**Kick-off: heavy-lift crop-spraying quadcopter**

Contract spraying firms need a battery quadcopter that sprays fields and orchards along planned routes. They own their machines, run them all season and pay for every repair, so whatever breaks in a bad landing must be replaceable with ordinary tools. Plan for 3,000 machines a year at a middle price.

What it must do:
- Carry 70 litres (70 kg) of liquid. Take-off mass must stay within 150 kg, the class our customers are licensed for.
- Lift at least 1.7 times its loaded weight, for gusts and climbing out.
- Use a 58 V battery, to suit the firms' field chargers. Lift power in loaded hover should be about 20 kW, which is what their generators can put back between flights.
- Fly for five minutes fully loaded on one battery, which is changed by hand.
- Spray at least 35 litres a minute, with droplet size adjustable in flight.
- Follow the terrain, avoid obstacles and work at dusk.

Where it must fit:
- A 4 m square take-off mat with the rotors turning.
- A trailer bed 3.0 m long and 1.0 m wide for the road. One person must make it ready for either without tools.
- The filler rim no more than 1.0 m above the ground, because tanks are often filled from cans.

It lives outdoors in dust, fertiliser and crop chemicals, in air up to 45 °C, and is hosed down every evening.

Our works makes light-metal and plastic parts for farm machinery. At this volume we can pay for moulds and dies. We have no composite lay-up shop, and final assembly is by hand with semi-skilled people, so parts must locate themselves.

**Design reasoning**

**1. Rotor size comes from the generator and the trailer**

At 150 kg, with the rotors tilted 5°, each must lift 150 × 9.81 / (4 × cos 5°) = 369 N. A 1.6 m propeller sweeps 2.01 m², so the ideal power is 3.2 kW. With real blade losses I estimate 4.4 kW at the shaft. At 89% motor and controller efficiency, four take 4 × 4.4 / 0.89 = 19.8 kW.

- A 1.2 m propeller needs 1.6 / 1.2 = 1.33 times the power, about 26 kW. It fails the generator limit.
- A 1.8 m propeller still fits the mat. But each arm grows by about 157 mm to keep the discs apart, and each blade by 100 mm. The folded craft becomes about 3.16 m long and misses the trailer.

The discs of the front and rear rotors pass about 50 mm apart in plan and 99 mm apart in height. The tilt about each arm gives 369 × sin 5° = 32 N sideways per rotor for yaw and costs 0.4% of the lift.

**2. Arms that fold past each other**

Folding downward is impossible: the rear hinge is 566 mm above the ground and the arm is 837 mm long. Removable arms would need their leads and hoses unplugged every day. So the arms swing flat through 129.5°, the front pair backward and the rear pair forward.

At one height they would collide. The front arms therefore sit 99 mm higher, which leaves 37 mm between the 62 mm wear sleeves when both lie in the clamp on the side rail. The blades fold to point along the arms.

**3. A hinge that carries the whole lift**

I size the arms for 716 N per rotor.

- **Tube:** bought carbon-epoxy, 58 mm outside and 53 mm inside. At the knuckle's mouth the stress is 716 × 743 mm / 5,800 mm³ = 92 MPa.
- **Pin:** 716 × 859 mm = 615 N·m, taken by two bushes about 50 mm apart, or 12.3 kN each. On a 12 mm pin that is 109 MPa in shear and, over the 8.8 mm from the middle of a bush to the middle of a fork cheek, about 640 MPa in bending, so the pin is class 12.9.
- **Latch:** the tilted lift tries to fold the arm with 54 N·m, and motor reaction can add 55 N·m. The latch pulls 102 mm from the pin, so it holds about 1.1 kN. Its hooks take the keeper pin at dead centre, and a sprung bolt stops the lever from shaking open.
- **Root:** forged 7075, with a 78 mm tongue bonded and bolted into the beam. One shape serves all four corners.

A glass outer ply and a 0.2 mm glue line keep aluminium off the carbon.

**4. Direct-drive motors, with controllers in the rotor wash**

Hover asks about 25 N·m. A stator 146 mm across and 34 mm high, at 30 kPa of magnetic shear, gives 2π × 0.073² × 0.034 × 30,000 = 34 N·m continuously, with 55 N·m for seconds. No gearbox is needed. Two 6005 bearings carry the shaft.

Each controller sits in a finned die-cast case on the arm, close to its motor. The motor leads have plugs in the pod, so a motor can be changed alone.

Blades are solid glass-filled nylon, up to 16 mm thick at the root. So thick a section would sink if moulded in one shot, so a core is moulded first and the skin shot round it. Each blade turns on one M10 bolt, held on both sides by a yoke and a top plate.

**5. A tank that hangs through the frame**

The tank is about 515 mm high. Standing on the 699 mm high front beam, it would put the filler above 1.2 m. Instead a narrow well hangs between the rails and a wider top rests on four load cells, which report what is left. The rim is at 818 mm.

The frame is two 50 × 68 × 3 mm box beams and two sloping 30 × 60 × 2.5 mm rails. Each pair of legs is one bent 34 mm tube.

**6. Spinning discs instead of pressure nozzles**

A pressure nozzle ties droplet size to flow. A 66 mm disc sets it by speed, up to 14,000 rpm, or 48 m/s at the rim. Two discs hang from each rear arm, behind the forward sensors. Two magnetically driven pumps have no shaft seal to wear. Each nozzle has a valve that shuts without current.

**7. Supply and wiring**

Fourteen 45 Ah cells in series give 58.8 V full. Bus bars on the rear beam feed the four motors. Spray and flight electronics have separate fuses, so a shorted pump cannot stop the computer.

The arms' leads and hoses run inside beams, rails and tubes. At each hinge they pass a plastic roller on the pin, and a loose spiral in the tube gives slack for folding.

**8. Making it**

- Die cast A380: knuckles, latch levers, saddle blocks, motor bases, bell caps, leg sockets, controller and computer cases. Volume pays for the dies; bores and threads are machined afterwards.
- Sawn and jig-drilled aluminium: beams, rails, crossbars, arm sleeves, battery guides.
- Forged and milled: hinge roots. Bent tube: leg frames.
- Laser-cut sheet and plate: nose brackets, belly pan, blade yokes and plates.
- Injection moulded: blades, covers, transport clamps, nozzle stems and discs, pump parts. These need draft and, except for the solid blades, even walls.
- Rotation moulded HDPE: the tank, with a spin-welded filler ring.
- Bought: carbon tubes, motor parts, cells, bearings, valves, lidar, two radars, camera, lamps, satellite antennas.

**9. Assembly and service**

1. Bond the roots into the beams; bolt in the rails, clamps, legs and battery guides.
2. Build each arm on the bench, pin it to its root and fit the latch.
3. Fit the distribution case and bolt the arm leads to its bars from above.
4. Fit the computer, belly pan, sensor head, antenna housings and front cover.
5. Lower in the tank; add pumps and hoses.
6. Fit the propellers, drop in the battery, then screw in the two sprung plungers that lock it.

A blade comes off with its top plate. A whole arm takes longer, because its leads must be drawn out of the frame.

**10. Check against the brief**

| Target | Verdict |
|---|---|
| 70 litres | Missed within 150 kg, as the next row shows; the tank's room is to be tested, and is estimated at 70.7 litres, with almost none for foam |
| 150 kg take-off | Missed with a full tank: the pieces weigh about 81.7 kg, and the motors' supply leads, 13.5 m at about 0.17 kg a metre, add 2.3 kg, so 84.0 + 70 = 154.0 kg. The fill drops to 66 litres, less the weight of the thinner leads and the hoses. At least 4.0 kg, and whatever those, the motor fuses and the blade cradles add, must come out, first from the tank's wall and the arm sleeves, whose strength must be worked out again |
| 1.7 times weight | To be tested: 4 × 716 × cos 5° / 1,472 N = 1.94 |
| 58 V | Met, 58.8 V full |
| 20 kW lift power | To be tested; 19.8 kW estimated in 15 °C air, but 19.8 × √(318 / 288) = 20.8 kW at 45 °C. The firms must be asked whether their generators can put that back; if not, the fill must drop in such heat |
| Five minutes | To be tested: 45 Ah at 421 A (380 A for lift, 38 A for spraying, 3 A for electronics) is 6.4 minutes to empty, or 6.1 in 45 °C air. The change by hand is to be tested too, as the cells alone weigh 14 × 1.18 = 16.5 kg |
| 35 litres a minute | To be tested; four valves rated at 10 litres a minute each |
| Adjustable droplets | Met by disc speed; droplet range to be tested |
| Terrain, obstacles, dusk | Sensors and lamps fitted; to be tested in flight |
| 4 m mat | Met, about 3.43 × 3.25 m |
| 3.0 × 1.0 m trailer | Met at rest, about 2.65 × 0.75 m; missed on the road, as nothing locks the rotors; each pod needs a hand-set cradle that grips both folded blades, or one may swing into traffic. Its fit to the pitched blades and its hold on the pod have to be worked out, then tested on the road |
| One person, no tools | Missed for the road until there are blade cradles, which must need no tools; all else is levers, knobs and plungers, and is to be tested |
| Filler at 1.0 m | Met, 818 mm |
| Dust, 45 °C, chemicals, hosing | Missed until the motors' bearings, listed as plain 6005, which are open, become sealed ones; the rest is to be tested |
| Repairs with ordinary tools | To be tested; blades, motors, legs and whole arms unbolt, but a broken hinge root means a new beam, because it is bonded in; so the spare beam comes with both roots bonded in place, ready to bolt on |
| Middle price | Not costed |
| Parts that locate themselves | Missed: dowels set the knuckles and upper saddles, but nothing sets the nozzle clamps and arm bands along or round the arm, the wear sleeves along it, or the relay antenna, the computer's modules and the battery's management board where they are glued. Each needs stops or a pin, which aren't in the model yet |
| Use all season | Not shown; fatigue of the hinge pins, cast knuckles, blade roots and the tubes at their dowel holes must be worked out before release, then tested |

Weak spots:
- Four rotors and one battery leave no spare if either fails. The flight computer must keep routes clear of people by the distance a failing craft can travel, and halt when its sensors find someone nearer. This is missed until that distance is worked out from the speed, the height, the time in which the motors stop and the reach of a thrown blade. The model below has no blade cradles, no motor fuses, no sealed motor bearings, no stops or pins for the parts that don't locate themselves and none of the weight taken out, and must not be released without these changes and that distance.
- The motor branches have no fuses of their own; the battery's cut-off protects them only from a dead short, as it must pass 421 A. Each needs a fuse at the bus bar, sized to bear the motor's peak but melt before its lead burns, and a longer distribution case to hold it, as the battery leaves no height. This need is missed: the fuse's rating, its place between bar and lead, and the case's length and lead holes have to be worked out.
- Moist nylon blades may flutter from about 3,000 rpm, against a 2,450 rpm peak. This needs a spin test before first flight.

design.py (build123d, millimetres) builds the pieces and their assembly, and ends with product, the parts list, where each made piece names the folder of its shop programs. Its other words: bodies: what moves as one, the first standing still; joins: how the copies of a body hold; joints: a tree, each at 0 in the pose drawn; stops: copies that meet at the end of a range; springs: their two ends; cables: drawn only; order: each copy with the way it comes from, and how far; show: about six seconds of the product at work; bends: pressed aside as the other moves; yearly: how many are made in a year; spec: the ratings, loads, sizes and flows of such a product; drives: what moves each axis; tools: tool points with their payload; balances: it walks, flies, swims or balances. Part 1 of 5:

FILE: design.py
"""Heavy-lift spraying quadcopter: four folding arms, 70 litre tank, four centrifugal nozzles. The nose points to -y."""
import math
from collections import defaultdict, namedtuple
from functools import cache

from build123d import *


# ---- Layout
ARM_SWEEP = 39.5  # of each arm from the cross axis
ARM_FOLD = 90 + ARM_SWEEP  # until it lies beside the body
ROTOR_TILT = 5  # about the arm, for yaw
ROOT_X = 242  # where the arms' axes begin
FRONT_Y, FRONT_Z, FRONT_ARM = -289.5, 665, 859
REAR_Y, REAR_Z, REAR_ARM = 300.5, 566, 837
MID_Y, MID_Z = (FRONT_Y + REAR_Y) / 2, (FRONT_Z + REAR_Z) / 2

# ---- Centre frame
BEAM_W, BEAM_H, BEAM_WALL, BEAM_END, BEAM_R = 50, 68, 3, 223, 4
BEAM_OUT = 5  # the beam's middle lies this far outside the arm's origin
FRONT_BEAM_Y, REAR_BEAM_Y = FRONT_Y - BEAM_OUT, REAR_Y + BEAM_OUT
RAIL_X, RAIL_W, RAIL_H, RAIL_WALL, RAIL_R = 180, 30, 60, 2.5, 3
FLANGE_T, FLANGE_W = 8, 64
RAIL_SCREWS = [(dx, dz) for dx in (-24, 24) for dz in (-20, 20)]
RAIL_SPAN = REAR_BEAM_Y - FRONT_BEAM_Y - BEAM_W - 2 * FLANGE_T
RAIL_SLOPE = math.degrees(math.atan2(FRONT_Z - REAR_Z, RAIL_SPAN))
RAIL_L = math.hypot(RAIL_SPAN, FRONT_Z - REAR_Z)
CABLE_HOLE, RAIL_HOLE, LEAD_HOLE, HOSE_HOLE = 25, 36, 10, 20
CRUSH_D, CRUSH_HOLE = 9, (9.2, 4)  # sleeves that carry a bolt's pull across a tube, and the hole that lets them in
RIVET_NUT_L = 11
RADAR_HOLE_X, SIGNAL_HOLE_X, HOSE_HOLE_Y = 118, 130, -205
CLAMP_BOLTS = [(-21, 18), (21, 18)]
CLAMP_T, CLAMP_R, CLAMP_TIP = 15, 31, 14

# ---- Landing gear
LEG_D, LEG_WALL, LEG_BEND = 34, 2, 80  # each foot is one wider bend
LEG_X, LEG_Z = 191.5, REAR_Z - BEAM_H / 2  # where the legs' axes meet the frame
LEG_SPLAY, LEG_RAKE = 10, 15
ARCH_Z, ARCH_SLOPE = 114, 42
LEG_BOLT_R, SOCKET_FLANGE = 28, 7
SOCKET_L, SOCKET_HALF, SOCKET_STOP, SOCKET_BOLT, SOCKET_BORE = 54, 23.5, 10, 42, LEG_D + 0.2
POST_H, POST_BOSS = FRONT_Z - REAR_Z, 42
BAR_D, BAR_WALL, BAR_SHORT = 25, 2, 22
FRONT_BAR_Z, REAR_BAR_Z = 337, 260
TEE_SCREWS, TEE_CROSS = [(24, -21), (31, 20)], 52

# ---- Arm hinge, along the arm from its origin; +Y is the side to which it folds
TUBE_D, TUBE_WALL, TUBE_START, TUBE_PAST = 58, 2.5, 35, 28
BOND_LINE, TUBE_LEAD = 0.2, 1  # the epoxy between the tube's outer glass ply and any metal, and the chamfer on its ends
PIVOT = (0, 22)
FORK_IN, FORK_OUT, KNUCKLE_H = 30.1, 37.5, 29
KNUCKLE_D, KNUCKLE_END, KNUCKLE_PIN = 65, 116, 100
TONGUE_L, TONGUE_BOND, TONGUE_FILLET, TONGUE_LEAD = 78, 0.3, 2, 1  # its length, the gap all round that epoxy fills, the round at its shoulder, its lead-in
TONGUE_SIDE, TONGUE_TOP, TONGUE_MOUTH, ROLLER_D, ROLLER_L = 3, 7, 1.5, 20, 42  # its walls, the chamfer where the leads leave it, and their roller on the pin
LEVER_AT, KEEPER_AT, LEVER_SPLAY = (66, -59), (80, -42), 24
LEVER_L, LEVER_H, EAR_H, EAR_R, LEVER_OPEN = 128, 21, 15, 8.7, 77
BOLT_D, BOLT_Y, BOLT_START, BOLT_END, BOLT_HEAD, BOLT_TRAVEL = 5, 2.5, 35, 142, 5, 6
SPRING_SEAT = 70
BAND_X, BAND_L = 140, 19
WEAR_X, WEAR_L, WEAR_D = 255, 80, 62

# ---- Arm tip, from where the rotor's axis crosses the arm's
SLEEVE_D, SLEEVE_BORE, SLEEVE_X = 64, TUBE_D + 2 * BOND_LINE, -268
BLOCK_H, BLOCK_HALF, SPIGOT_H, SPIGOT_D = 52, 46, 2, 40.6
BLOCK_BOLTS = [(x, y) for x in (-20, 20) for y in (-39, 39)]
STEM_SCREW, POD_SCREW, BLOCK_PIN = 14.5, 42, 20
POD_ROWS = [(-54, 59), (-6, 84), (14, 88.5), (17.5, 88.5), (32, 80), (65.5, 74)]  # height, and distance of the ten facets
POD_WALL, POD_MOUTH = 2.5, -56
BEARING_ID, BEARING_OD, BEARING_W = 25, 47, 12  # 6005
LOW_BEARING, HIGH_BEARING, HUB_TOP = 59, 91, 108
DECK_Z, DECK_D, DECK_GATE = 66, 150, 74.4
STATOR_ID, STATOR_OD, STATOR_Z, STATOR_H, STATOR_SLOTS = 100, 146, 74.5, 34, 36  # the stack fills the bell, from the deck's rim to the cap's posts
COIL_END, BASE_BOSS_TOP = 4, 77  # the coils stand out so far at both ends of the stack; the bosses that take the saddle's bolts
CAN_D, CAN_ID, CAN_Z, CAN_TOP, MAGNETS = 160, 153, 74, 117, 42
CAP_Z, CAP_TOP, CAP_POSTS, RIM_SCREW_Z = 121, 125, 12, 112
SHAFT_HEAD_D, SHAFT_HEAD_H, SHAFT_SEAT = 34, 4, BEARING_ID + 0.01  # ground to k6
SHAFT_END, WAVE_T = LOW_BEARING + 0.6, 1.5  # the shaft ends short, so that its screw clamps the inner rings; a wave washer holds the outer ones against the clip
YOKE_T, PLATE_T, WASHER_T, BLADE_ROOT, BLADE_PIVOT, BLADE_BOLT = 12, 5, 1, 16, 46, 10
YOKE_SCREWS = [(x, y) for x in (-14, 14) for y in (-24, 24)]
BLADE_Z = CAP_TOP + YOKE_T + WASHER_T + BLADE_ROOT / 2
PROPELLER_D, BLADE_FOLD = 1600, (-105, 119)  # a right-hand blade folds until it nears the yoke's screws
BLADE_CONE = 3  # the blades rise so that their pull, and not their bending, carries the lift
BUSH_D, LOCK_T, DAMPER_T = 14, 2, 1.25
# Distance from the pivot, leading edge, chord, pitch in degrees, thickness. Solid and thick inboard, so that the blade holds its pitch
BLADE_ROWS = [(8, 18, 36, 0, 13), (36, 19, 38, 0, 15.5), (70, 22, 47, 7, 16), (115, 33, 84, 19, 15), (175, 43, 116, 20, 14), (265, 43, 118, 16, 12.5),
              (400, 37, 101, 12, 10), (550, 28, 79, 9, 7.5), (670, 18, 57, 7, 5), (720, 10.5, 43, 6.4, 3.8), (PROPELLER_D / 2 - BLADE_PIVOT, 2, 28, 6, 2.6)]
# So thick a section would sink in one shot. Its middle third is moulded first, as a core, and the skin is shot round it
CORE_NOSE, CORE_ENDS = 2.5, (0.76, 0.8, 0.8, 0.79, 0.78, 0.74, 0.67, 0.58, 0.45, 0.45, 0.45)  # it begins so far behind the leading edge, and ends at these shares of the chords
CORE_L, CORE_THIN, CORE_LAND, CORE_EYE, CORE_PIP, CORE_PIP_ROWS = 650, 1.7, 0.8, 35, 4, (3, 5, 6, 7)  # pips stand it off both halves of the skin's mould

ESC_X, ESC_Y, ESC_L, ESC_W, ESC_H = -158, -43, 80, 35, 26  # its middle, its joint face, half its length and width, its depth
ESC_FINS, ESC_FIN_H, ESC_FIN_W, ESC_BAY = [-76 + 7.5 * k for k in (*range(4), *range(10, 21))], 48, 43, (-47, -8, 54)
ESC_GROOVE_Y, ESC_GROOVE = 16, 2.6  # two grooves run across the fins
ESC_SCREWS, ESC_BOLT, ESC_BOARD_Z = [(x, y) for x in (-71, 71) for y in (-26, 26)], 52, 18
ESC_LEADS = [(10, 5.5, 8), (-10, 5.5, 8), (0, 5.5, 4), (-9, 14, 6), (0, 14, 6), (9, 14, 6)]  # plus, minus, signal, three phases
ESC_PITCH, ESC_ROWS, ESC_LAND_X, ESC_LAND_Z = 22.8, (19.2, -6.2), (-9, 60), 21.5  # from phase to phase; two rows of transistors, and the case's land over the bridge
ESC_SUPPLY, ESC_PHASES = [("BAT", 67, 11, 6.5), ("GND", 67, -11, 6.5)], [(phase, 3 + ESC_PITCH * k, 4, 4.5) for k, phase in enumerate("UVW")]  # holes for the leads
ESC_POSTS, ESC_POST_D = [(x - ESC_PITCH / 2, y) for _, x, *_ in ESC_PHASES for y in (24.2, -21)], 4  # on the lid, behind the bridge
ESC_PLUG = (-56, -24.5)  # the command lead's plug, far from the phase leads
BOARD_T, GASKET_T = 1.6, 1

# ---- Nozzle, from the top of its stem
INNER_NOZZLE_X, INNER_NOZZLE_Z = -252, -44
TEE_X, TEE_Z, TEE_RUN, NOZZLE_LEAD_X = -128, -62, 20, (-178, -76)  # the hose's tee hangs under the arm, between the valves
STEM_L, BODY_STEP, BODY_LUG, BODY_END, BODY_FLOOR = 105, -140, -184, -205, 4
BODY_SCREWS, BODY_VENTS = [(28.5, a) for a in (80, 200, 320)], range(50, 360, 60)
VALVE_Y, VALVE_SCREWS, VALVE_INLET = 17, [(48, -43), (48, -83)], (58, 89, 11)
NOZZLE_MOTOR_SCREW, CONE_SCREW, FEED_X = 12.5, 24, 23
DISC_D, DISC_Z, DISC_HUB = 66, -233, -221

# ---- Tank and pumps
TANK_WALL, TANK_EDGE = 4.5, 16  # holds 70 litres
TANK_TOP, TANK_WIDEST, TANK_BOTTOM, TANK_FRONT, TANK_LOW_X, TANK_HIGH_X = 787, 738, 272, -215, 159, 215
CHANNEL_Y, TANK_EAVE, PANEL_Y, PANEL_DEEP, GROOVE_X = -198, 186, (-130, 120), 4, 95  # a sunk panel on each bevel of the top, and two grooves in its front
NECK_AT, NECK_D, NECK_TOP, NECK_MOUTH, TANK_CAP_D = (88, 5), 168, 818, 130, 205
NECK_STUB, NECK_RING_H, LUG_D, LUG_Z, LUG_LEAD, CAP_TURN = 161.8, 28, 177, 22, 24, 40  # a bayonet ring with four self-locking ramps, spin-welded on the filler
BEAD_HALF, BEAD_DEEP = 42, 6  # a bead down each side stiffens it, and clears the heads of the clamps' screws
CELL_X, CELL_Y, CELL_H, CELL_PAD, BOSS_H = 8, 170, 14, 2, 8  # load cells on rubber pads
CELL_FLOAT = 8.6  # the hole under each lets its screw lean as the tank grows with the warmth
PUMP_AT, PUMP_PITCH, PUMP_PORT = (86, -255, 237), 30, 112
PUMP_FLANGE, PUMP_SCREW_R, VOLUTE_TOP, OUTLET = 62, 35.5, 90, (10, 75)
METER_Z, METER_HOSE_X = 464, 16

# ---- Nose
DOME_Y, DOME_D, DOME_BASE, DOME_TOP = -424, 87, 766, 902
COLLAR_TOP, COLLAR_SCREW_Z, COLLAR_SCREWS = 792, 777, (0, 90, 180)
COVER_WALL = 2.5
WINDOW_HALF, WINDOW_TOP, WINDOW_LOW = 32, (-501, 704), (-481, 569)
BEZEL, BROW, BROW_OUT = 4, (712, 721), 1.5  # the sunk border of the window, and the lip over it
BRACKET_T, BRACKET_HALF, BRACKET_Y, BRACKET_LOW = 3, 32, (-452, -392), 530
BRACKET_SCREWS = [(x, y) for x in (-25, 25) for y in (-15, 15)]
BRACKET_IN, BRACKET_RIB = 12, 34  # the inner edge of each tongue is turned up, and makes a beam of it
LIDAR_SCREWS = [(y, z) for y in (-440, -406) for z in (600, 655)]
RADAR_LEG_SCREWS, RADAR_SCREWS = [(DOME_Y + d, 682) for d in (-13, 13)], [(x, DOME_Y + y) for x in (-20, 20) for y in (-14, 14)]
RADAR_BRACKET_T = 2
LAMP_SCREWS = [(-441, 539), (-441, 557)]
TOWER_AT, HOUSING_TOP, HOUSING_SCREWS = (170, -314), 709, [(124, -282), (124, -307)]
PAN_Z, PAN_T, PAN_KNEE, PAN_RISE, PAN_SCREW_Z, STUB_AT = 550, 1.5, -374, 21, 568, (98, -345)
COMPUTER_Z, COMPUTER_L, COMPUTER_W, COMPUTER_H, COMPUTER_EAR = 641, 80, 55, 52, 106
COMPUTER_SCREWS, COMPUTER_BOARD_SCREWS, COMPUTER_BOARD_Z = [(x, y) for x in (-73, 73) for y in (-48, 48)], [(x, y) for x in (-53, 53) for y in (-42, 42)], 36
# One socket for each lead. In both ends, from below: a row for 58 V and a row for signals
POWER_PORTS = dict(zip(("supply", "pump", "inner nozzle", "outer nozzle"), (-31.5, -10.5, 10.5, 31.5)))
SIGNAL_PORTS = dict(zip(("lamp", "front cell", "rear cell", "rear motor", "front motor", "radar"), range(-35, 36, 14)))
BOTTOM_PORTS = dict(zip(("left RTK", "left radio", "lidar", "camera", "flow meter", "relay", "vent", "right radio", "right RTK"), range(-60, 61, 15)))
POWER_ROW, SIGNAL_ROW = 11, 30
POWER_PLUG_X, POWER_PLUGS, SPRAY_PLUG_Y, SIGNAL_PLUG_X, SIGNAL_PLUG_SPREAD = 44, (-20.5, -3, 14.5, 32), -35, 54.5, 0.9  # on the computer's board
ANTENNA_PLUG, METER_PLUG, MODULE_PLUGS = (12, -43), (-30, -43), {"Vision module": (31, -42.5), "Link radio": (-30, 43), "Inertial unit": (30, 43)}
MODULES = {"Vision module": (-44, -2, -26, 20), "Link radio": (2, 44, -26, 20), "Inertial unit": (-13, 13, 23, 47)}  # bonded on the lid
MODULE_H = 9
DRUM_D, DRUM_X, DRUM_DROP, DRUM_SCREWS = 92, (-58, 50), 73, [(x, y) for x in (-20, 20) for y in (-20, 20)]

# ---- Supply
BOX_L, BOX_W, BOX_H, BOX_LID, BOX_FLOOR = 122, 25, 36, 4, 3  # distribution case
BOX_SEAL, BOX_SEAL_FREE, BOX_GROMMET, LIP_PRESSED = 1.4, 2, 13, 1.2  # each terminal presses its grommet's lip by a fifth
BOX_SCREWS, BOX_POSTS, BOX_FEET = [(x, y) for x in (-117, 117) for y in (-20, 20)], [(-63, 0), (63, 0)], [(-91, 0), (91, 0)]
BUS_Y, BUS_Z, BUS_T, BUS_SCREW, TERMINAL_X, PIN_D = 13, 20, 8, 63, 35, 14
FRONT_LEAD_X, REAR_LEAD_X, SUPPLY_LEAD_X = 78, 104, 49
LEAD_STUDS = [s * x for s in (1, -1) for x in (FRONT_LEAD_X, REAR_LEAD_X)]
BOX_HOLES = [(x, s * BUS_Y) for x in LEAD_STUDS for s in (1, -1)] + [(s * SUPPLY_LEAD_X, 0) for s in (1, -1)]  # one for each lead
POWER_BOARD_Z, POWER_OUT_X, POWER_BOARD_SCREWS, DATA_PLUG_X = 6, 33, [(-22, 0), (22, 0)], 11
BATTERY_Y, BATTERY_L, BATTERY_W = 406, 118, 66  # its middle, half its length and width
BATTERY_LOW, BATTERY_SLEEVE, BATTERY_DECK, BATTERY_TOP = 354, 384, 647, 690
BATTERY_SCREWS, BATTERY_CLEAR = [(x, y) for x in (-112, 112) for y in (-60, 60)], 5.8  # ISO 273 coarse, at the narrow end of the moulded holes
CELLS, CELL_SIZE, CELL_FOAM = 14, (13, 120, 258), 2  # foam between the cells and at both ends lets each swell by a tenth
CELL_PITCH, CELL_TAB = CELL_SIZE[0] + CELL_FOAM, 38
CELL_ROW, FOAM_ROW = [(k - (CELLS - 1) / 2) * CELL_PITCH for k in range(CELLS)], [(k - CELLS / 2) * CELL_PITCH for k in range(CELLS + 1)]
HANDLE_SCREW, HANDLE_FOOT, HANDLE_SLOPE, HANDLE_CLEAR, HANDLE_TOP = 112, 28, 30, 38, 50  # room for a gloved hand
GUIDE_L, GUIDE_BOLT_X, GUIDE_BOLTS = 2 * (BATTERY_DECK - REAR_Z), 134, (REAR_Z - 20, REAR_Z + 20)
PLUNGER_Y, PLUNGER_SEAT, PLUNGER_D, PLUNGER_TRAVEL = 368, 10, 8, 8  # a sprung pin in each guide locks the battery down

X, Y, Z = Vector(1, 0, 0), Vector(0, 1, 0), Vector(0, 0, 1)
ADD, CUT, KEEP = Mode.ADD, Mode.SUBTRACT, Mode.INTERSECT
PITCH = {3: 0.5, 4: 0.7, 5: 0.8, 6: 1, 8: 1.25, 10: 1.5}
CLEAR = {3: 3.4, 4: 4.5, 5: 5.5, 6: 6.6}  # clearance holes
CORED, STOCK = 4.5, 0.4  # cast hole for an M6 thread; left on cast faces for machining
INSIDE_R, RIB_R, SHUT_OFF = 1.5, 0.8, 3.2  # rounds in mouldings, between walls and at thin ribs; the lean of edges along which a mould's halves shut
SIDE = Plane((0, 0, 0), x_dir=X, z_dir=-Y)  # sketches in x and z, raised toward -y


# ---------------------------------------------------------------- Features
def sin(a):
    return math.sin(math.radians(a))


def cos(a):
    return math.cos(math.radians(a))


def tan(a):
    return math.tan(math.radians(a))


def turned(point, angle, origin=(0, 0)):
    """A corner (x, y) or (x, y, radius), turned about the origin and moved there."""
    x, y, *radius = point
    return (origin[0] + x * cos(angle) - y * sin(angle), origin[1] + x * sin(angle) + y * cos(angle), *radius)


def polar(r, angle):
    return turned((r, 0), angle)


def box(x0, x1, y0, y1, r=0):
    return [(x0, y0, r), (x1, y0, r), (x1, y1, r), (x0, y1, r)]


def strip(a, b, width, r=0):
    """The corners of a rib from a to b."""
    angle = math.degrees(math.atan2(b[1] - a[1], b[0] - a[0]))
    return [turned(p, angle, a) for p in box(0, math.dist(a, b), -width / 2, width / 2, r)]


def both_sides(half):
    """Corners mirrored in x, to close an outline."""
    return half + [(-x, *rest) for x, *rest in reversed(half) if x]


def around(corners):
    """Each corner with its radius, and the unit ways to the corner before and after."""
    for k, (x, y, *r) in enumerate(corners):
        here = Vector(x, y)
        yield here, r[0] if r else 0, (Vector(corners[k - 1][:2]) - here).normalized(), (Vector(corners[(k + 1) % len(corners)][:2]) - here).normalized()


def inset(corners, by):
    """The same outline, smaller all round."""
    hand = math.copysign(1, sum(a[0] * b[1] - a[1] * b[0] for a, b in zip(corners, corners[1:] + corners[:1])))
    moved = []
    for here, r, back, on in around(corners):
        opening = on.cross(back).Z * hand
        p = here + (back + on) * (by / opening)
        moved.append((p.X, p.Y, r and max(r - math.copysign(1, opening) * by, 0.3)))
    return moved


def path(corners):
    """For each corner: where its arc begins, its middle (None if sharp) and where it ends."""
    for here, r, back, on in around(corners):
        half = back.get_angle(on) / 2
        yield here + back * (r / tan(half)), here + (back + on).normalized() * (r / sin(half) - r) if r else None, here + on * (r / tan(half))


def sketch(corners, plane=Plane.XY):
    stops = list(path(corners))
    with BuildSketch(plane) as flat:
        with BuildLine():
            for (start, middle, end), after in zip(stops, stops[1:] + stops[:1]):
                if middle is not None:
                    ThreePointArc(start, middle, end)
                if (after[0] - end).length > 1e-6:
                    Line(end, after[0])
        make_face()
    return flat.sketch


def pad(corners, z0, z1, draft=0, on=Plane.XY, mode=ADD):
    """An outline raised from z0 to z1; it narrows on the way by the draft."""
    if draft:
        loft([sketch(corners, on.offset(z0)), sketch(inset(corners, abs(z1 - z0) * tan(draft)), on.offset(z1))], ruled=True, mode=mode)
    else:
        extrude(sketch(corners, on.offset(z0)), amount=z1 - z0, dir=on.z_dir, mode=mode)


def twin_pad(corners, half, draft=1, on=Plane.XY, mode=ADD):
    """An outline raised both ways from a parting plane."""
    for way in (1, -1):
        pad(corners, 0, way * half, draft, on, mode)


def spun(profile, on=Plane.XY):
    """The solid that corners (r, z) sweep about a plane's normal."""
    return Solid.revolve(sketch(profile, Plane(on.origin, x_dir=on.x_dir, z_dir=-on.y_dir)).face(), 360, Axis(on.origin, on.z_dir))


def lathe(profile, on=Plane.XY, mode=ADD):
    revolve(sketch(profile, Plane(on.origin, x_dir=on.x_dir, z_dir=-on.y_dir)), Axis(on.origin, on.z_dir), mode=mode)


def pegs(spots, d, z0, z1, draft=0, on=Plane.XY, mode=ADD):
    """Round bosses or cored holes, d across at z0, narrowing toward z1 by the draft."""
    profile = [(0, z0), (d / 2, z0), (d / 2 - abs(z1 - z0) * tan(draft), z1), (0, z1)]
    add([spun(profile, Plane(on.from_local_coords((x, y, 0)), x_dir=on.x_dir, z_dir=on.z_dir)) for x, y in spots], mode=mode)


def peg(d, z0, z1, draft=0, on=Plane.XY, mode=ADD):
    pegs([(0, 0)], d, z0, z1, draft, on, mode)


def ring(outer, inner, z0, z1, on=Plane.XY, mode=ADD):
    lathe(box(inner / 2, outer / 2, z0, z1), on, mode)


def ribs(outlines, z0, z1, draft, on=Plane.XY, mode=ADD):
    """Several pads of one height as one feature."""
    with BuildPart() as pattern:
        for corners in outlines:
            pad(corners, z0, z1, draft, on)
    add(pattern.part, mode=mode)


def disc(d):
    return Face(Wire.make_circle(d / 2))


def rounded(face, r):
    """The same room, with its corners rounded."""
    return Face(face.outer_wire().offset_2d(-r).offset_2d(r + 0.5).offset_2d(-0.5))


def pockets(faces, mouth, floor, draft, r):
    """Rooms between ribs, sunk with draft; their walls meet the floor in a round."""
    rooms = []
    for face in faces:
        with BuildPart() as room:
            extrude(Pos(Z=mouth) * (face if face.normal_at().Z * (floor - mouth) > 0 else -face), amount=abs(floor - mouth), taper=draft)
            fillet(room.edges().filter_by_position(Axis.Z, floor - 0.01, floor + 0.01), r)
        rooms.append(room.part)
    add(rooms, mode=CUT)


def trim(point, normal):
    """Takes off what lies on the normal's side of a plane."""
    split(bisect_by=Plane(Vector(point), z_dir=Vector(normal)), keep=Keep.BOTTOM)


def faceted(facets, wall, edge):
    """A body inside planes (point, outward normal), mirrored in x, with rounded edges; with a wall, the room in it."""
    with BuildPart() as body:
        with Locations((0, 0, 600)):
            Box(900, 1600, 1200)
        for point, normal in facets:
            for side in (1, -1) if normal[0] else (1,):
                out = Vector(side * normal[0], *normal[1:]).normalized()
                trim(Vector(side * point[0], *point[1:]) - out * edge, out)
        offset(amount=edge - wall, kind=Kind.ARC)
    return body.part


Drilled = namedtuple("Drilled", "at along d depth thread pitch reamed sink", defaults=(0, 0, False, 0))


def tapped(at, along, d, thread, pitch=None):
    pitch = pitch or PITCH[d]
    return Drilled(at, along, d, thread + 2 * pitch, thread, pitch)


def reamed(at, along, d, depth):
    return Drilled(at, along, d, depth, reamed=True)


def drill(holes):
    """Holes with the drill's point; threads are plain, at the major diameter."""
    tools = []
    for h in holes:
        core = (h.d - h.pitch) / 2
        mouth = [(0, 0), (h.sink / 2, 0), (h.d / 2, (h.sink - h.d) / 2)] if h.sink else [(0, 0), (h.d / 2, 0)]
        thread = [(h.d / 2, h.thread), (core, h.thread)] if h.thread else []
        tools.append(spun(mouth + thread + [(core, h.depth), (0, h.depth + core / tan(59))], Plane(Vector(h.at), z_dir=Vector(h.along))))
    add(tools, mode=CUT)


def drilled(blank, holes):
    with BuildPart() as piece:
        add(blank)
        drill(holes)
    return piece.part


def mirrored(piece, about):
    with BuildPart() as other:
        add(piece)
        mirror(about=about, mode=Mode.REPLACE)
    return other.part


# ---------------------------------------------------------------- Centre frame and landing gear
LEG_WAY = Vector(sin(LEG_SPLAY) * cos(LEG_RAKE), -sin(LEG_RAKE), -cos(LEG_SPLAY) * cos(LEG_RAKE))  # down the right front leg
LEG_LEAN = math.degrees(math.acos(-LEG_WAY.Z))
LEG_BOLTS = [polar(s * LEG_BOLT_R, math.degrees(math.atan2(LEG_WAY.X, -LEG_WAY.Y))) for s in (1, -1)]  # square to the lean


def corner_holes(side):
    """In a beam's end and the tongue within it; y points to the middle of the craft."""
    return ([Drilled((side * (LEG_X + x), y, BEAM_H / 2), -Z, CLEAR[6], BEAM_H + 1) for x, y in LEG_BOLTS]
            + [Drilled((side * (RAIL_X + x), -BEAM_W / 2, z), Y, CLEAR[6], BEAM_W + 1) for x, z in RAIL_SCREWS]
            + [Drilled((side * RAIL_X, BEAM_W / 2, 0), -Y, RAIL_HOLE, 8)])


def beam_stock():
    with BuildPart() as beam:
        pad(box(-BEAM_W / 2, BEAM_W / 2, -BEAM_H / 2, BEAM_H / 2, BEAM_R), -BEAM_END, BEAM_END, on=Plane.YZ)
        pad(inset(box(-BEAM_W / 2, BEAM_W / 2, -BEAM_H / 2, BEAM_H / 2, BEAM_R), BEAM_WALL), -BEAM_END, BEAM_END, on=Plane.YZ, mode=CUT)
    return beam.part


def for_rivet_nut(at, along, d):
    return Drilled(at, along, d + 2, BEAM_WALL + 2, sink=d + 3)


def make_rivet_nut(d):
    """As set: its head lies flush, and its shank is folded behind the wall."""
    r, wall = d / 2 + 1, BEAM_WALL
    with BuildPart() as nut:
        lathe([(d / 2 + 0.25, 0), (r + 0.5, 0), (r, -0.5), (r, -wall), (r + 1.2, -wall), (r + 1.2, -wall - 1.2), (r, -wall - 1.2), (r, -RIVET_NUT_L), (d / 2, -RIVET_NUT_L), (d / 2, -5), (d / 2 + 0.25, -5)])
    return nut.part


BEAM_NUTS = {"Front beam": ([for_rivet_nut((x, y, BEAM_H / 2), -Z, 5) for x, y in BRACKET_SCREWS]
                            + [for_rivet_nut((s * x, y - FRONT_BEAM_Y, BEAM_H / 2), -Z, 4) for x, y in HOUSING_SCREWS for s in (1, -1)]
                            + [for_rivet_nut((s * COMPUTER_EAR, -BEAM_W / 2, z), Y, 5) for s in (1, -1) for z in (-18, 18)]),
             "Rear beam": [for_rivet_nut((x, y, BEAM_H / 2), -Z, 5) for x, y in BOX_FEET]}
FRONT_BEAM_HOLES = (corner_holes(1) + corner_holes(-1) + BEAM_NUTS["Front beam"]
                    + [Drilled((s * SIGNAL_HOLE_X, -BEAM_W / 2, 0), Y, CABLE_HOLE, 5) for s in (1, -1)])
REAR_BEAM_HOLES = (corner_holes(1) + corner_holes(-1)
                   + [Drilled((x, y, BEAM_H / 2), -Z, BOX_GROMMET, 5) for x, y in BOX_HOLES]
                   + BEAM_NUTS["Rear beam"]
                   + [Drilled((RADAR_HOLE_X, 0, -BEAM_H / 2), Z, LEAD_HOLE, 5)]
                   + [Drilled((s * GUIDE_BOLT_X, -BEAM_W / 2, z - REAR_Z), Y, d, depth) for s in (1, -1) for z in GUIDE_BOLTS for d, depth in ((CLEAR[6], BEAM_W + 1), CRUSH_HOLE)])


def make_front_beam():
    return drilled(beam_stock(), FRONT_BEAM_HOLES)


def make_rear_beam():
    return drilled(beam_stock(), REAR_BEAM_HOLES)


RAIL_HOLES = ([Drilled((CELL_X, y, way * RAIL_H / 2), -way * Z, d, 4) for y in (CELL_Y, -CELL_Y) for way, d in ((1, CELL_FLOAT), (-1, CLEAR[6]))]
              + [Drilled((0, HOSE_HOLE_Y, -RAIL_H / 2), Z, HOSE_HOLE, 4)]
              + [Drilled((RAIL_W / 2, *turned(spot, RAIL_SLOPE)), -X, d, depth) for spot in CLAMP_BOLTS for d, depth in ((CLEAR[6], RAIL_W + 1), CRUSH_HOLE)])
LEFT_RAIL_HOLES = [h._replace(at=(-h.at[0], *h.at[1:]), along=Vector(-h.along.X, h.along.Y, h.along.Z)) for h in RAIL_HOLES]


def rail_stock():
    section = box(-RAIL_W / 2, RAIL_W / 2, -RAIL_H / 2, RAIL_H / 2, RAIL_R)
    with BuildPart() as rail:
        pad(section, -RAIL_L, RAIL_L, on=SIDE)
        pad(inset(section, RAIL_WALL), -RAIL_L, RAIL_L, on=SIDE, mode=CUT)
        for end in (1, -1):
            trim((0, end * RAIL_L / 2, 0), (0, end * cos(RAIL_SLOPE), end * sin(RAIL_SLOPE)))
    return rail.part


def make_right_rail():
    return drilled(rail_stock(), RAIL_HOLES)


def make_left_rail():
    return drilled(rail_stock(), LEFT_RAIL_HOLES)


def crush_sleeve(length):
    with BuildPart() as sleeve:
        ring(CRUSH_D, 6.3, -length, 0)
    return sleeve.part


def make_rail_sleeve():
    return crush_sleeve(RAIL_W - RAIL_WALL)


def make_beam_sleeve():
    return crush_sleeve(BEAM_W - BEAM_WALL)


def grommet(hole, bore, length, squeeze=0.1):
    r = hole / 2
    with BuildPart() as rubber:
        lathe([(bore / 2, 1.5), (r + 1.5, 1.5), (r + 2, 0), (r + squeeze, 0), (r + squeeze, 1 - length), (r - 0.5, -length), (bore / 2, -length)])
    return rubber.part


def make_cable_grommet():
    return grommet(LEAD_HOLE, 4, 6)


def make_harness_grommet():
    return grommet(CABLE_HOLE, 21, 5)


def make_lead_grommet():
    return grommet(BOX_GROMMET, 7, BOX_FLOOR + BEAM_WALL + 1.5, 0.4)


def make_pin_grommet():
    return grommet(PIN_GROMMET, PIN_D - 0.2, BOX_LID)


def make_hose_grommet():
    return grommet(HOSE_HOLE, 17, 6)


FLANGE_OUTLINE, FLANGE_WINDOW = box(-FLANGE_W / 2, FLANGE_W / 2, -BEAM_H / 2, BEAM_H / 2, 5), box(-12.5, 12.5, -22, 22, 6)
FLANGE_HOLES = [tapped((x, y, FLANGE_T), -Z, 6, FLANGE_T + 3) for x, y in RAIL_SCREWS]


def make_rail_flange():
    with BuildPart() as flange:
        pad(FLANGE_OUTLINE, 0, FLANGE_T)
        pad(FLANGE_WINDOW, 0, FLANGE_T, mode=CUT)
        drill(FLANGE_HOLES)
    return flange.part


POST_TOP, POST_FOOT = box(-32.5, 54, -25, 25, 4), box(-31, 31, -23.5, 23.5, 4)
POST_HOLES = ([tapped((x, s * y, z), way, 6, 16.5) for x, y in LEG_BOLTS for s in (1, -1) for z, way in ((0, Z), (POST_BOSS, -Z))]
              + [tapped((0, s * BEAM_W / 2, PAN_SCREW_Z - LEG_Z), -s * Y, 5, 11) for s in (1, -1)])


@cache
def leg_post_casting():
    """Carries a front leg down to the level of the rear ones; it flares out under the hinge."""
    with BuildPart() as room:
        loft([sketch(inset(POST_FOOT, 3), Plane.XY.offset(5)), sketch(inset(POST_TOP, 3), Plane.XY.offset(POST_H))], ruled=True)
        ribs([box(sx * 17.2, sx * (30.5 if sx > 0 else 33), sy * 9, sy * 26, 4) for sx in (1, -1) for sy in (1, -1)] + [box(-5, 5, s * 15, s * 26, 2) for s in (1, -1)], 4, POST_BOSS, 1.2, mode=CUT)
    with BuildPart() as post:
        loft([sketch(POST_FOOT), sketch(POST_TOP, Plane.XY.offset(POST_H))], ruled=True)
        for y in (-14, 0, 14):
            loft([sketch(box(28, 35, y - 1.2, y + 1.2)), sketch(box(51, 58, y - 2.2, y + 2.2), Plane.XY.offset(POST_H))], ruled=True)
        add(room.part, mode=CUT)
        for z in (0, POST_BOSS):
            pegs([(x, s * y) for x, y in LEG_BOLTS for s in (1, -1)], CORED, z, POST_BOSS / 2, 1, mode=CUT)
        pad(box(BEAM_END - LEG_X, 80, -40, 40), POST_H, POST_H - 4.5, 3, mode=CUT)  # room for the fork
    return post.part


def make_leg_post():
    return drilled(leg_post_casting(), POST_HOLES)


SOCKET_SEAT = Plane((0, 0, 0), x_dir=(cos(LEG_LEAN), 0, -sin(LEG_LEAN)), z_dir=(sin(LEG_LEAN), 0, cos(LEG_LEAN)))  # lies against the frame
SOCKET_HOLES = ([Drilled((0, s * LEG_BOLT_R, 0), -SOCKET_SEAT.z_dir, CLEAR[6], SOCKET_FLANGE + 1) for s in (1, -1)] + [Drilled((25, 0, -SOCKET_BOLT), -X, CLEAR[5], 51)])


@cache
def leg_socket_casting():
    """z runs up the leg."""
    with BuildPart() as socket:
        pad([(-23, -17, 8), (0, -41, 10), (23, -17, 8), (23, 17, 8), (0, 41, 10), (-23, 17, 8)], 10, -18, 1.5)
        trim(SOCKET_SEAT.origin - SOCKET_SEAT.z_dir * SOCKET_FLANGE, -SOCKET_SEAT.z_dir)
        peg(42.5, 10, -SOCKET_L, 1)
        pad(box(-SOCKET_HALF, SOCKET_HALF, -6.5, 6.5, 2), 10, -SOCKET_L, 1)  # seats for the cross bolt
        trim(SOCKET_SEAT.origin, SOCKET_SEAT.z_dir)
        lathe([(0, -SOCKET_L), (18, -SOCKET_L), (16.7, -SOCKET_L + 3), (16.1, -SOCKET_STOP - 0.4), (15.3, -SOCKET_STOP - 0.4), (14.9, 10), (0, 10)], mode=CUT)
    return socket.part


def make_leg_socket():
    with BuildPart() as socket:
        add(leg_socket_casting())
        peg(SOCKET_BORE, -SOCKET_L, -SOCKET_STOP, mode=CUT)
        drill(SOCKET_HOLES)
    return socket.part


FOOT_DEEP, ARCH_DEEP = (LEG_Z - LEG_D / 2) / cos(LEG_SPLAY), (LEG_Z - ARCH_Z) / cos(LEG_SPLAY)
LEG_HALF = REAR_BEAM_Y - MID_Y
LEG_CORNER = FOOT_DEEP / cos(LEG_RAKE) + LEG_BEND * (tan((90 + LEG_RAKE + ARCH_SLOPE) / 2) - tan((90 + LEG_RAKE) / 2))  # down the leg, to where it would meet the arch
ARCH_HALF = LEG_HALF + LEG_CORNER * sin(LEG_RAKE) - (LEG_CORNER * cos(LEG_RAKE) - ARCH_DEEP) / tan(ARCH_SLOPE)
LEG_HALF_PATH = [(LEG_HALF + down * sin(LEG_RAKE), -down * cos(LEG_RAKE)) for down in (SOCKET_STOP, LEG_CORNER)] + [(ARCH_HALF, -ARCH_DEEP)]
LEG_PATH = [Vector(0, y, z) for y, z in both_sides(LEG_HALF_PATH)]
LEG_HOLES = [Drilled(Vector(0, s * (LEG_HALF + SOCKET_BOLT * sin(LEG_RAKE)), -SOCKET_BOLT * cos(LEG_RAKE)) - way * 18, way, CLEAR[5], 37)
             for s in (1, -1) for way in [Vector(sin(LEG_SPLAY), s * sin(LEG_RAKE) * cos(LEG_RAKE) * cos(LEG_SPLAY), sin(LEG_RAKE) ** 2 * cos(LEG_SPLAY)).normalized()]]


def make_leg_frame():
    """One bent tube: down, a foot, an arch, a foot and up again. It lies in its own yz plane."""
    with BuildPart() as leg:
        with BuildLine() as centre:
            FilletPolyline(*LEG_PATH, radius=LEG_BEND)
        with BuildSketch(Plane(LEG_PATH[0], z_dir=LEG_PATH[1] - LEG_PATH[0])):
            Circle(LEG_D / 2)
            Circle(LEG_D / 2 - LEG_WALL, mode=CUT)
        sweep(path=centre.line)
        drill(LEG_HOLES)
    return leg.part


def on_leg(z):
    """x of a leg's axis at height z, and its distance from the middle of the craft."""
    return LEG_X + (LEG_Z - z) * tan(LEG_SPLAY), LEG_HALF + (LEG_Z - z) * LEG_WAY.Y / LEG_WAY.Z


TEE_ANGLE = math.degrees(math.acos(LEG_WAY.X))  # between crossbar and leg
TEE_GAP, TEE_FLANGE, TEE_BOSS = 0.5, 6.5, 17.5
TEE_OUTLINE = [turned(p, TEE_ANGLE) for p in ((29, 24), (-29, 24), (-29, -30, 5))] + [(64, -16.5), (70, -16.5), (70, 16.5), (64, 16.5), turned((29, -30, 5), TEE_ANGLE)]


@cache
def tee_casting():
    """Half of the clamp that joins a crossbar (along x) to a leg."""
    leg = Plane((0, 0, 0), x_dir=Z, z_dir=(cos(TEE_ANGLE), sin(TEE_ANGLE), 0))
    with BuildPart() as tee:
        peg(LEG_D + 7, -35, 35, on=leg)
        peg(BAR_D + 7, 0, 75, on=Plane.YZ)
        pad([(0, -34), (30, -34), (64, -12), (64, 12), (36, 30), (0, 34)], 0, TEE_FLANGE, 2)
        pegs([(TEE_CROSS, 0)], 12, 0, TEE_BOSS, 2)
        pad(TEE_OUTLINE, TEE_GAP, 24, 2, mode=KEEP)
        peg(LEG_D, -40, 40, on=leg, mode=CUT)
        lathe([(0, BAR_SHORT - 1), (BAR_D / 2 - 1, BAR_SHORT - 1), (BAR_D / 2, BAR_SHORT), (BAR_D / 2, 80), (0, 80)], Plane.YZ, CUT)
        pad(box(-5, BAR_SHORT + 1, -9, 9, 1), -1, 10, 3, mode=CUT)
    return tee.part


TEE_HOLES = [Drilled((x, y, TEE_FLANGE), -Z, CLEAR[4], 8) for x, y in TEE_SCREWS] + [Drilled((TEE_CROSS, 0, TEE_BOSS), -Z, CLEAR[4], 8)]
TEE_BACK_HOLES = [tapped((x, y, -TEE_FLANGE), Z, 4, 8) for x, y in TEE_SCREWS] + [tapped((TEE_CROSS, 0, -TEE_BOSS), Z, 4, 8)]


def make_tee_front():
    return drilled(tee_casting(), TEE_HOLES)


def make_tee_back():
    return drilled(mirrored(tee_casting(), Plane.XY), TEE_BACK_HOLES)


def bar_holes(z, way, more=()):
    """For the tees' cross screws, which lie square to the leg."""
    across = Vector(0, -LEG_WAY.Z, way * LEG_WAY.Y).normalized()
    return [Drilled(Vector(s * (on_leg(z)[0] - TEE_CROSS), 0, 0) - across * 13, across, CLEAR[4], 27) for s in (1, -1)] + list(more)


DRUM_EYES = (DRUM_X[0] + 5, DRUM_X[1] - 5)
FRONT_BAR_HOLES, REAR_BAR_HOLES = bar_holes(FRONT_BAR_Z, 1), bar_holes(REAR_BAR_Z, -1, [Drilled((x, -13, 0), Y, CLEAR[4], 27) for x in DRUM_EYES])


def bar_half(z):
    return round(on_leg(z)[0] - BAR_SHORT - 1, 1)


def crossbar(z, holes):
    with BuildPart() as bar:
        ring(BAR_D, BAR_D - 2 * BAR_WALL, -bar_half(z), bar_half(z), Plane.YZ)
        drill(holes)
    return bar.part


def make_front_crossbar():
    return crossbar(FRONT_BAR_Z, FRONT_BAR_HOLES)


def make_rear_crossbar():
    return crossbar(REAR_BAR_Z, REAR_BAR_HOLES)


FOLDED_X = ROOT_X + PIVOT[1] * (1 + sin(ARM_SWEEP))  # of a folded arm's axis
CLAMP_X = FOLDED_X - RAIL_X - RAIL_W / 2
CLAMP_FOOT, CLAMP_DRAFT, CLAMP_WALL, CLAMP_RIB, CLAMP_SPINE, CLAMP_CORNER = 4.5, 0.6, 3.5, 2.1, 31.3, 1.1
CLAMP_SPOKES = [(130, 90), (155, 90), (180, 90), (205, 90), (232, 63)]  # angle and length, from the middle of a jaw
PAD_T, PAD_X, PAD_Y = 4, CLAMP_X + 9.5, POST_H / 2 - CLAMP_R - 2.8  # rubber pads that the arm must squeeze past
JAW_PAD = box(PAD_X, CLAMP_X + CLAMP_TIP, -12, 12, 1)
CLAMP_HOLES = [Drilled((CLAMP_FOOT + 1, z, -y), -X, 6.4, 8) for y, z in CLAMP_BOLTS]  # ISO 273 fine, so that the bolts square it to the rail

@cache
def transport_clamp_moulding():
    """Two ribbed jaws, one for each folded arm; x runs out from the rail, y up."""
    jaws = [(CLAMP_X, s * POST_H / 2) for s in (1, -1)]
    top = POST_H / 2 + CLAMP_R + 11
    half = [(0.8, 29.3), (16, 40), (40, top, 25), (CLAMP_X + CLAMP_TIP, top, 4)]
    outline = half + [(x, -y, *r) for x, y, *r in reversed(half)]
    mouths = [[(x - CLAMP_R, y - CLAMP_R, CLAMP_R), (x + 40, y - CLAMP_R), (x + 40, y + CLAMP_R), (x - CLAMP_R, y + CLAMP_R, CLAMP_R)] for x, y in jaws]
    seats = [box(PAD_X, CLAMP_X + CLAMP_TIP + 1, s * PAD_Y, s * (PAD_Y + 6)) for s in (1, -1)]
    spokes = [strip(jaw, turned((reach, 0), s * a, jaw), CLAMP_RIB) for jaw, s in zip(jaws, (1, -1)) for a, reach in CLAMP_SPOKES]
    spokes += [strip((CLAMP_SPINE, 0), (110, 0), CLAMP_RIB), strip((CLAMP_SPINE, -POST_H / 2), (CLAMP_SPINE, POST_H / 2), CLAMP_RIB)]
    with BuildSketch() as cells:
        add(sketch(inset(outline, CLAMP_WALL)))
        for corners in spokes + [inset(mouth, -CLAMP_WALL - 0.3) for mouth in mouths] + [inset(seat, 0.7 - CLAMP_WALL) for seat in seats] + [box(0, CLAMP_FOOT - CLAMP_T * tan(CLAMP_DRAFT), -40, 40)]:
            add(sketch(corners), mode=CUT)
    rooms = [rounded(cell, CLAMP_CORNER) for cell in cells.faces()]
    with BuildPart() as clamp:
        pad(outline, 0, CLAMP_T, 1)
        pad(box(0, CLAMP_FOOT, -30, 30), 0, 30, CLAMP_DRAFT)
        ribs(mouths, 0, CLAMP_T, -1, mode=CUT)
        ribs(seats, 0, CLAMP_T, -0.5, mode=CUT)
        pockets(rooms, CLAMP_T, 1.5, 1, RIB_R)
        mirror(about=Plane.XY)
    return clamp.part


def make_transport_clamp():
    return drilled(transport_clamp_moulding(), CLAMP_HOLES)


def make_jaw_pad():
    with BuildPart() as rubber:
        pad(JAW_PAD, 0, PAD_T)
    return rubber.part


# ---------------------------------------------------------------- Arm hinge
def in_root(*corners):
    """From the arm's coordinates into the root's, whose x runs along the beam."""
    return [turned(p, -ARM_SWEEP) for p in corners]


def in_lever(*corners):
    """From the lever's coordinates into the arm's."""
    return [turned(p, -LEVER_SPLAY, LEVER_AT) for p in corners]


ROOT_FACE = BEAM_END + TONGUE_FILLET / 2 - ROOT_X  # the beam's end stands clear of the round
ROOT_PIN, ROOT_EAR = in_root(PIVOT, LEVER_AT)
FORK_BACK, FORK_WALL = ROOT_FACE + 7.3, -KNUCKLE_D / 2
TONGUE_W, TONGUE_H = BEAM_W / 2 - BEAM_WALL - TONGUE_BOND, BEAM_H / 2 - BEAM_WALL - TONGUE_BOND
TONGUE_TIP, FORGE_DRAFT = ROOT_FACE - TONGUE_L, 3
TONGUE, TONGUE_WINDOW = box(-TONGUE_W, TONGUE_W, -TONGUE_H, TONGUE_H, 2), box(TONGUE_SIDE - TONGUE_W, TONGUE_W - TONGUE_SIDE, TONGUE_TOP - TONGUE_H, TONGUE_H - TONGUE_TOP, 11)
FORK_CORNER = (FORK_BACK - FORK_WALL * sin(ARM_SWEEP)) / cos(ARM_SWEEP)  # along the arm, where the fork's back meets the wall on which the knuckle butts
FORK_EDGE = in_root((FORK_CORNER, FORK_WALL))[0][1]
ROOT_HOLES = [h._replace(at=(h.at[0] - ROOT_X, h.at[1] - BEAM_OUT, h.at[2])) for h in corner_holes(1)]

ROOT_BORES = [reamed((*ROOT_PIN, FORK_OUT), -Z, 12.02, 2 * FORK_OUT + 2), reamed((*ROOT_EAR, EAR_H), -Z, 8, 2 * EAR_H + 2)]


@cache
def hinge_root_forging():
    """A block for the fork, a tongue for the beam, and an ear for the latch lever."""
    with BuildPart() as root:
        twin_pad([(ROOT_FACE - 3, -38, 3), *in_root((27, -40.5, 3), (28.5, 47.5, 23), (-20, 47.5, 20)), (ROOT_FACE - 3, 22, 3)], FORK_OUT, FORGE_DRAFT)
        twin_pad(box(TONGUE_TIP - 2.6, ROOT_FACE + 2, -BEAM_OUT - TONGUE_W - 2.6, -BEAM_OUT + TONGUE_W + 2.6, 3), TONGUE_H + 1, FORGE_DRAFT)
        twin_pad(in_root((20, FORK_WALL + 1.5), (62, FORK_WALL + 1.5, 4), turned((EAR_R, 0), 22, LEVER_AT), turned((EAR_R, 0), -122, LEVER_AT), (20, -38)), EAR_H, FORGE_DRAFT)
        for way in (1, -1):
            pegs([ROOT_EAR], 2 * EAR_R + 0.6, 0, way * EAR_H, FORGE_DRAFT)
            pad(in_root((33, -37, 2), (59, -37, 3), (62.5, -47, 3), (53, -53, 3)), way * EAR_H, way * 2, 5, mode=CUT)
    return root.part


def make_hinge_root():
    """Fork and hollow tongue are milled from the forging. It is alike above and below, and serves all four corners."""
    along = Plane((0, -BEAM_OUT, 0), x_dir=Y, z_dir=X)
    with BuildPart() as tongue:
        pad(box(-120, 80, -60, 60), ROOT_FACE, 80, on=along)
        pad(TONGUE, TONGUE_TIP, ROOT_FACE, on=along)
        fillet([e for e in tongue.edges().filter_by_position(Axis.X, ROOT_FACE, ROOT_FACE) if abs(e.center().Z) < TONGUE_H + 1 and abs(e.center().Y) < BEAM_W], TONGUE_FILLET)
        chamfer(tongue.edges().group_by(Axis.X)[0], TONGUE_LEAD)
    with BuildPart() as root:
        add(hinge_root_forging())
        add(tongue.part, mode=KEEP)
        pad(box(FORK_EDGE + BEAM_OUT, 90, -FORK_IN, FORK_IN, 4), FORK_BACK, 80, on=along, mode=CUT)
        pad(box(FORK_CORNER, 110, -FORK_IN, FORK_IN, 10), -FORK_WALL, -80, on=Plane((0, 0, 0), x_dir=polar(1, -ARM_SWEEP), z_dir=polar(1, -ARM_SWEEP - 90)), mode=CUT)
        pad(TONGUE_WINDOW, TONGUE_TIP, FORK_BACK, on=along, mode=CUT)
        pad(inset(TONGUE_WINDOW, -TONGUE_MOUTH), FORK_BACK, FORK_BACK - TONGUE_MOUTH, 45, along, CUT)
        drill(ROOT_HOLES + ROOT_BORES)
    return root.part


def make_hinge_roller():
    """Keeps the leads off the steel pin when the arm is folded."""
    return make_washer(ROLLER_D, 12.3, ROLLER_L)


GRID_X, GRID_Y = (5, 57), 45
KNUCKLE_LAND = (21, -34)  # the room's side wall ends in a land, and not in a knife edge
KNUCKLE_BORE = TUBE_D + 2 * BOND_LINE
KNUCKLE_HOLES = [reamed((*PIVOT, KNUCKLE_H), -Z, 14, 2 * KNUCKLE_H + 2), reamed((*KEEPER_AT, EAR_H), -Z, 8, 2 * EAR_H + 2),
                 reamed((KNUCKLE_PIN, 0, KNUCKLE_D / 2), -Z, 6, KNUCKLE_D + 2)]


def knuckle_room():
    """Behind the tube: the cables' way past the pin, open to the side where they leave when the arm is folded."""
    with BuildPart() as room:
        pad(box(-26, 33, -22.1, 22.1, 3), -22, TUBE_START - 5, 1, Plane.YZ)
        pad(box(20, 70, -22, 22, 3), -22, GRID_X[0] - 1, 1, Plane.YZ)
        pad(box(KNUCKLE_LAND[1], 0, -22.1, 22.1, 3), -22, KNUCKLE_LAND[0], 1, Plane.YZ)
    return room.part


@cache
def knuckle_casting():
    x0, x1 = GRID_X
    middle, wide, high = (x0 + x1) / 2 + 1, 22, 25.5
    with BuildPart() as knuckle:
        twin_pad([(25, -31), (TUBE_START, -31, 2), (TUBE_START, 20), (x1, 20), (x1, GRID_Y, 2), (-18, GRID_Y, 20), (-18, 8, 14)], KNUCKLE_H)
        for sx, deep in ((-1, 8), (1, 19)):  # a grid of ribs
            cells = [[(middle + sx * a[0] * wide, sz * a[1] * high), (middle + sx * b[0] * wide, sz * b[1] * high), (middle + sx * wide / 2, sz * high / 2)]
                     for sz in (1, -1) for a, b in (((0, 0), (1, 0)), ((1, 0), (1, 1)), ((1, 1), (0, 1)), ((0, 1), (0, 0)))]
            ribs([[(x, z, 0.9) for x, z, _ in inset(cell, 1)] for cell in cells], -GRID_Y, -GRID_Y + deep, 2, SIDE, CUT)
        lathe([(0, TUBE_START - 4), (KNUCKLE_D / 2 - 3, TUBE_START - 4), (KNUCKLE_D / 2, TUBE_START - 1), (KNUCKLE_D / 2, KNUCKLE_END - 0.8), (KNUCKLE_D / 2 - 0.8, KNUCKLE_END), (0, KNUCKLE_END)], Plane.YZ)
        for way in (1, -1):
            pegs([KEEPER_AT], 16, 0, way * EAR_H, 1.5)
            pegs([(KNUCKLE_PIN, 0)], 14, way * KNUCKLE_H, way * KNUCKLE_D / 2, 5)
        twin_pad(strip(KEEPER_AT, (KEEPER_AT[0] + 12, -26), 6), EAR_H - 1, 1.5)
        twin_pad([(KEEPER_AT[0], -28), *in_lever((13, 14), (13, -8, 2), (39, -8, 1), (39, BOLT_Y - 4.6), (BOLT_START - 0.5, BOLT_Y - 4.6), (BOLT_START - 0.5, 14)), (106, -28)], 3, 2)  # the latch bolt catches behind its lip
        add(knuckle_room(), mode=CUT)
        for way in (1, -1):
            pegs([KEEPER_AT], 7.2, way * EAR_H, 0, 1.5, mode=CUT)
        lathe([(0, TUBE_START - 5), (24.5, TUBE_START - 5), (24.7, TUBE_START + 0.4), (27.4, TUBE_START + 0.4), (28.8, KNUCKLE_END - 3), (30.1, KNUCKLE_END), (0, KNUCKLE_END)], Plane.YZ, CUT)
    return knuckle.part


def make_knuckle():
    with BuildPart() as knuckle:
        add(knuckle_casting())
        peg(KNUCKLE_BORE, TUBE_START, KNUCKLE_END, on=Plane.YZ, mode=CUT)
        drill(KNUCKLE_HOLES)
    return knuckle.part


KEEPER_R = math.dist(LEVER_AT, KEEPER_AT)
KEEPER_ANGLE = math.degrees(math.atan2(KEEPER_AT[1] - LEVER_AT[1], KEEPER_AT[0] - LEVER_AT[0])) + LEVER_SPLAY
BOLT_STOP = BOLT_START + BOLT_HEAD + BOLT_TRAVEL
LEVER_HOLES = [reamed((0, 0, LEVER_H), -Z, 8.06, 2 * LEVER_H + 2), Drilled((LEVER_L, BOLT_Y, 0), -X, 5.2, LEVER_L - SPRING_SEAT + 2)]


def lever_channel():
    """The pockets that open toward the arm."""
    with BuildPart() as channel:
        pad([(-20, -15.2), (39, -15.2), (BOLT_STOP, -12, 1), (BOLT_STOP, 12, 1), (39, 15.2), (-20, 15.2)], 10, -40, -0.8, SIDE)
        pad(box(-20, 5, -15.1, 15.1), 16, 9, -0.8, SIDE)
        pad([(BOLT_STOP + 4, -11, 1), (SPRING_SEAT - 6, -4.6), (SPRING_SEAT - 6, 4.6), (BOLT_STOP + 4, 11, 1)], 3, -14, -1.5, SIDE)
        pad(box(BOLT_STOP - 2, SPRING_SEAT, -3.8, 3.8), 1.6, -14, -1, SIDE)
        pad(box(SPRING_SEAT + 5, LEVER_L - 5, -3.4, 3.4, 1), 1.2, -14, -1.5, SIDE)
    return channel.part


@cache
def latch_lever_casting():
    """Its two hooks take the keeper pin at dead centre, and draw the knuckle against the fork's wall."""
    hook = [turned(p, KEEPER_ANGLE) for p in ((31.5, -13, 6), (31.5, 6, 1.5), (KEEPER_R + 3.75, 6, 1.5), (KEEPER_R + 3.75, -4.2, 2), (KEEPER_R - 6, -4.2, 2), (9, 10.5, 8))]
    with BuildPart() as lever:
        twin_pad([(-11, -13, 9), (40, -13, 6), (70, -5, 10), (LEVER_L, -5, 2), (LEVER_L, 9, 2), (40, 10, 8), *hook], LEVER_H)
        pad([(-20, -LEVER_H), (40, -LEVER_H), (70, -7), (140, -7), (140, 7), (70, 7), (40, LEVER_H), (-20, LEVER_H)], -50, 50, on=SIDE, mode=KEEP)
        add(lever_channel(), mode=CUT)
    return lever.part


def make_latch_lever():
    return drilled(latch_lever_casting(), LEVER_HOLES)


BOLT_L, KNOB_SEAT, KNOB_HOLE, KNOB_GRIP = BOLT_END - BOLT_START, LEVER_L - BOLT_START, 4.9, 4.94
BOLT_PROFILE = [(0, 0), (3.5, 0), (4.5, 1), (4.5, BOLT_HEAD), (BOLT_D / 2, BOLT_HEAD), (BOLT_D / 2, KNOB_SEAT - 1), (KNOB_GRIP / 2, KNOB_SEAT), (KNOB_GRIP / 2, BOLT_L - 0.5), (2, BOLT_L), (0, BOLT_L)]


def make_latch_pin():
    """ISO 8742, 8 x 40; its grooves, in the middle, are drawn as a band"""
    with BuildPart() as pin:
        lathe([(0, 0), (4.02, 0), (4.02, 6), (4, 7), (4, 19), (3.2, 20), (0, 20)])
        mirror(about=Plane.XY)
    return pin.part


def make_latch_bolt():
    with BuildPart() as bolt:
        lathe(BOLT_PROFILE)
    return bolt.part


SPRING_OD, SPRING_WIRE, SPRING_FITTED, SPRING_FREE = 7, 0.7, SPRING_SEAT - BOLT_START - BOLT_HEAD, 38


def make_latch_spring():
    with BuildPart() as spring:
        ring(SPRING_OD, SPRING_OD - 2 * SPRING_WIRE, 0, SPRING_FITTED)
    return spring.part


KNOB_L = 18
KNOB_BORE = [Drilled((0, 0, 0), Z, KNOB_HOLE, BOLT_END - LEVER_L)]  # pressed on the bolt's knurl


def latch_knob_moulding():
    with BuildPart() as knob:
        lathe([(2.25, 0), (4.8, 0), (5, 12, 2), (8, 15, 0.5), (8, KNOB_L - 1), (6, KNOB_L), (0, KNOB_L), (0, BOLT_END - LEVER_L), (2.05, BOLT_END - LEVER_L)])
    return knob.part


def make_latch_knob():
    return drilled(latch_knob_moulding(), KNOB_BORE)


def make_arm_band():
    with BuildPart() as band:
        peg(66, 0, BAND_L, 1)
        ribs([box(-7, 7, s * 30, s * 35, 1) for s in (1, -1)], 0, BAND_L, 1)
        peg(TUBE_D + 0.6, 0, BAND_L, 0.55, mode=CUT)
    return band.part


def make_wear_sleeve():
    """Lies in the transport clamp when the arm is folded."""
    with BuildPart() as sleeve:
        ring(WEAR_D, SLEEVE_BORE, 0, WEAR_L)
    return sleeve.part


ESC_BOLT_HOLES = [Drilled((ESC_X + s * ESC_BOLT, SLEEVE_D / 2, 0), -Y, CLEAR[5], SLEEVE_D + 1) for s in (1, -1)]


TILT_HOLES = [Drilled(Vector(s * BLOCK_PIN, 0, 0) + up * SLEEVE_D / 2, -up, 4.1, 7) for s in (1, -1) for up in [Vector(0, s * sin(ROTOR_TILT), cos(ROTOR_TILT))]]  # for the left or right arm's dowel
HOSE_HOLES = [Drilled((x, 0, -SLEEVE_D / 2), Z, d, 9) for x, d in [(TEE_X, HOSE_HOLE)] + [(x, LEAD_HOLE) for x in NOZZLE_LEAD_X]]


def arm_tube(length, holes):
    with BuildPart() as tube:
        ring(TUBE_D, TUBE_D - 2 * TUBE_WALL, TUBE_START, length + TUBE_PAST, Plane.YZ)
        chamfer(tube.edges().filter_by(GeomType.CIRCLE).group_by(SortBy.RADIUS)[-1], TUBE_LEAD)
        peg(CLEAR[6], -TUBE_D, TUBE_D, on=Plane((KNUCKLE_PIN, 0, 0)), mode=CUT)  # epoxy fills it, and keeps the dowel off the carbon
        drill([h._replace(at=Vector(h.at) + X * length) for h in holes])
    return tube.part


def make_front_arm_tube():
    return arm_tube(FRONT_ARM, ESC_BOLT_HOLES + TILT_HOLES)


def make_rear_arm_tube():
    return arm_tube(REAR_ARM, ESC_BOLT_HOLES + TILT_HOLES + HOSE_HOLES)


def make_front_mount_sleeve():
    with BuildPart() as sleeve:
        ring(SLEEVE_D, SLEEVE_BORE, SLEEVE_X, TUBE_PAST, Plane.YZ)
        drill(ESC_BOLT_HOLES + TILT_HOLES)
    return sleeve.part


def make_rear_mount_sleeve():
    return drilled(make_front_mount_sleeve(), HOSE_HOLES)
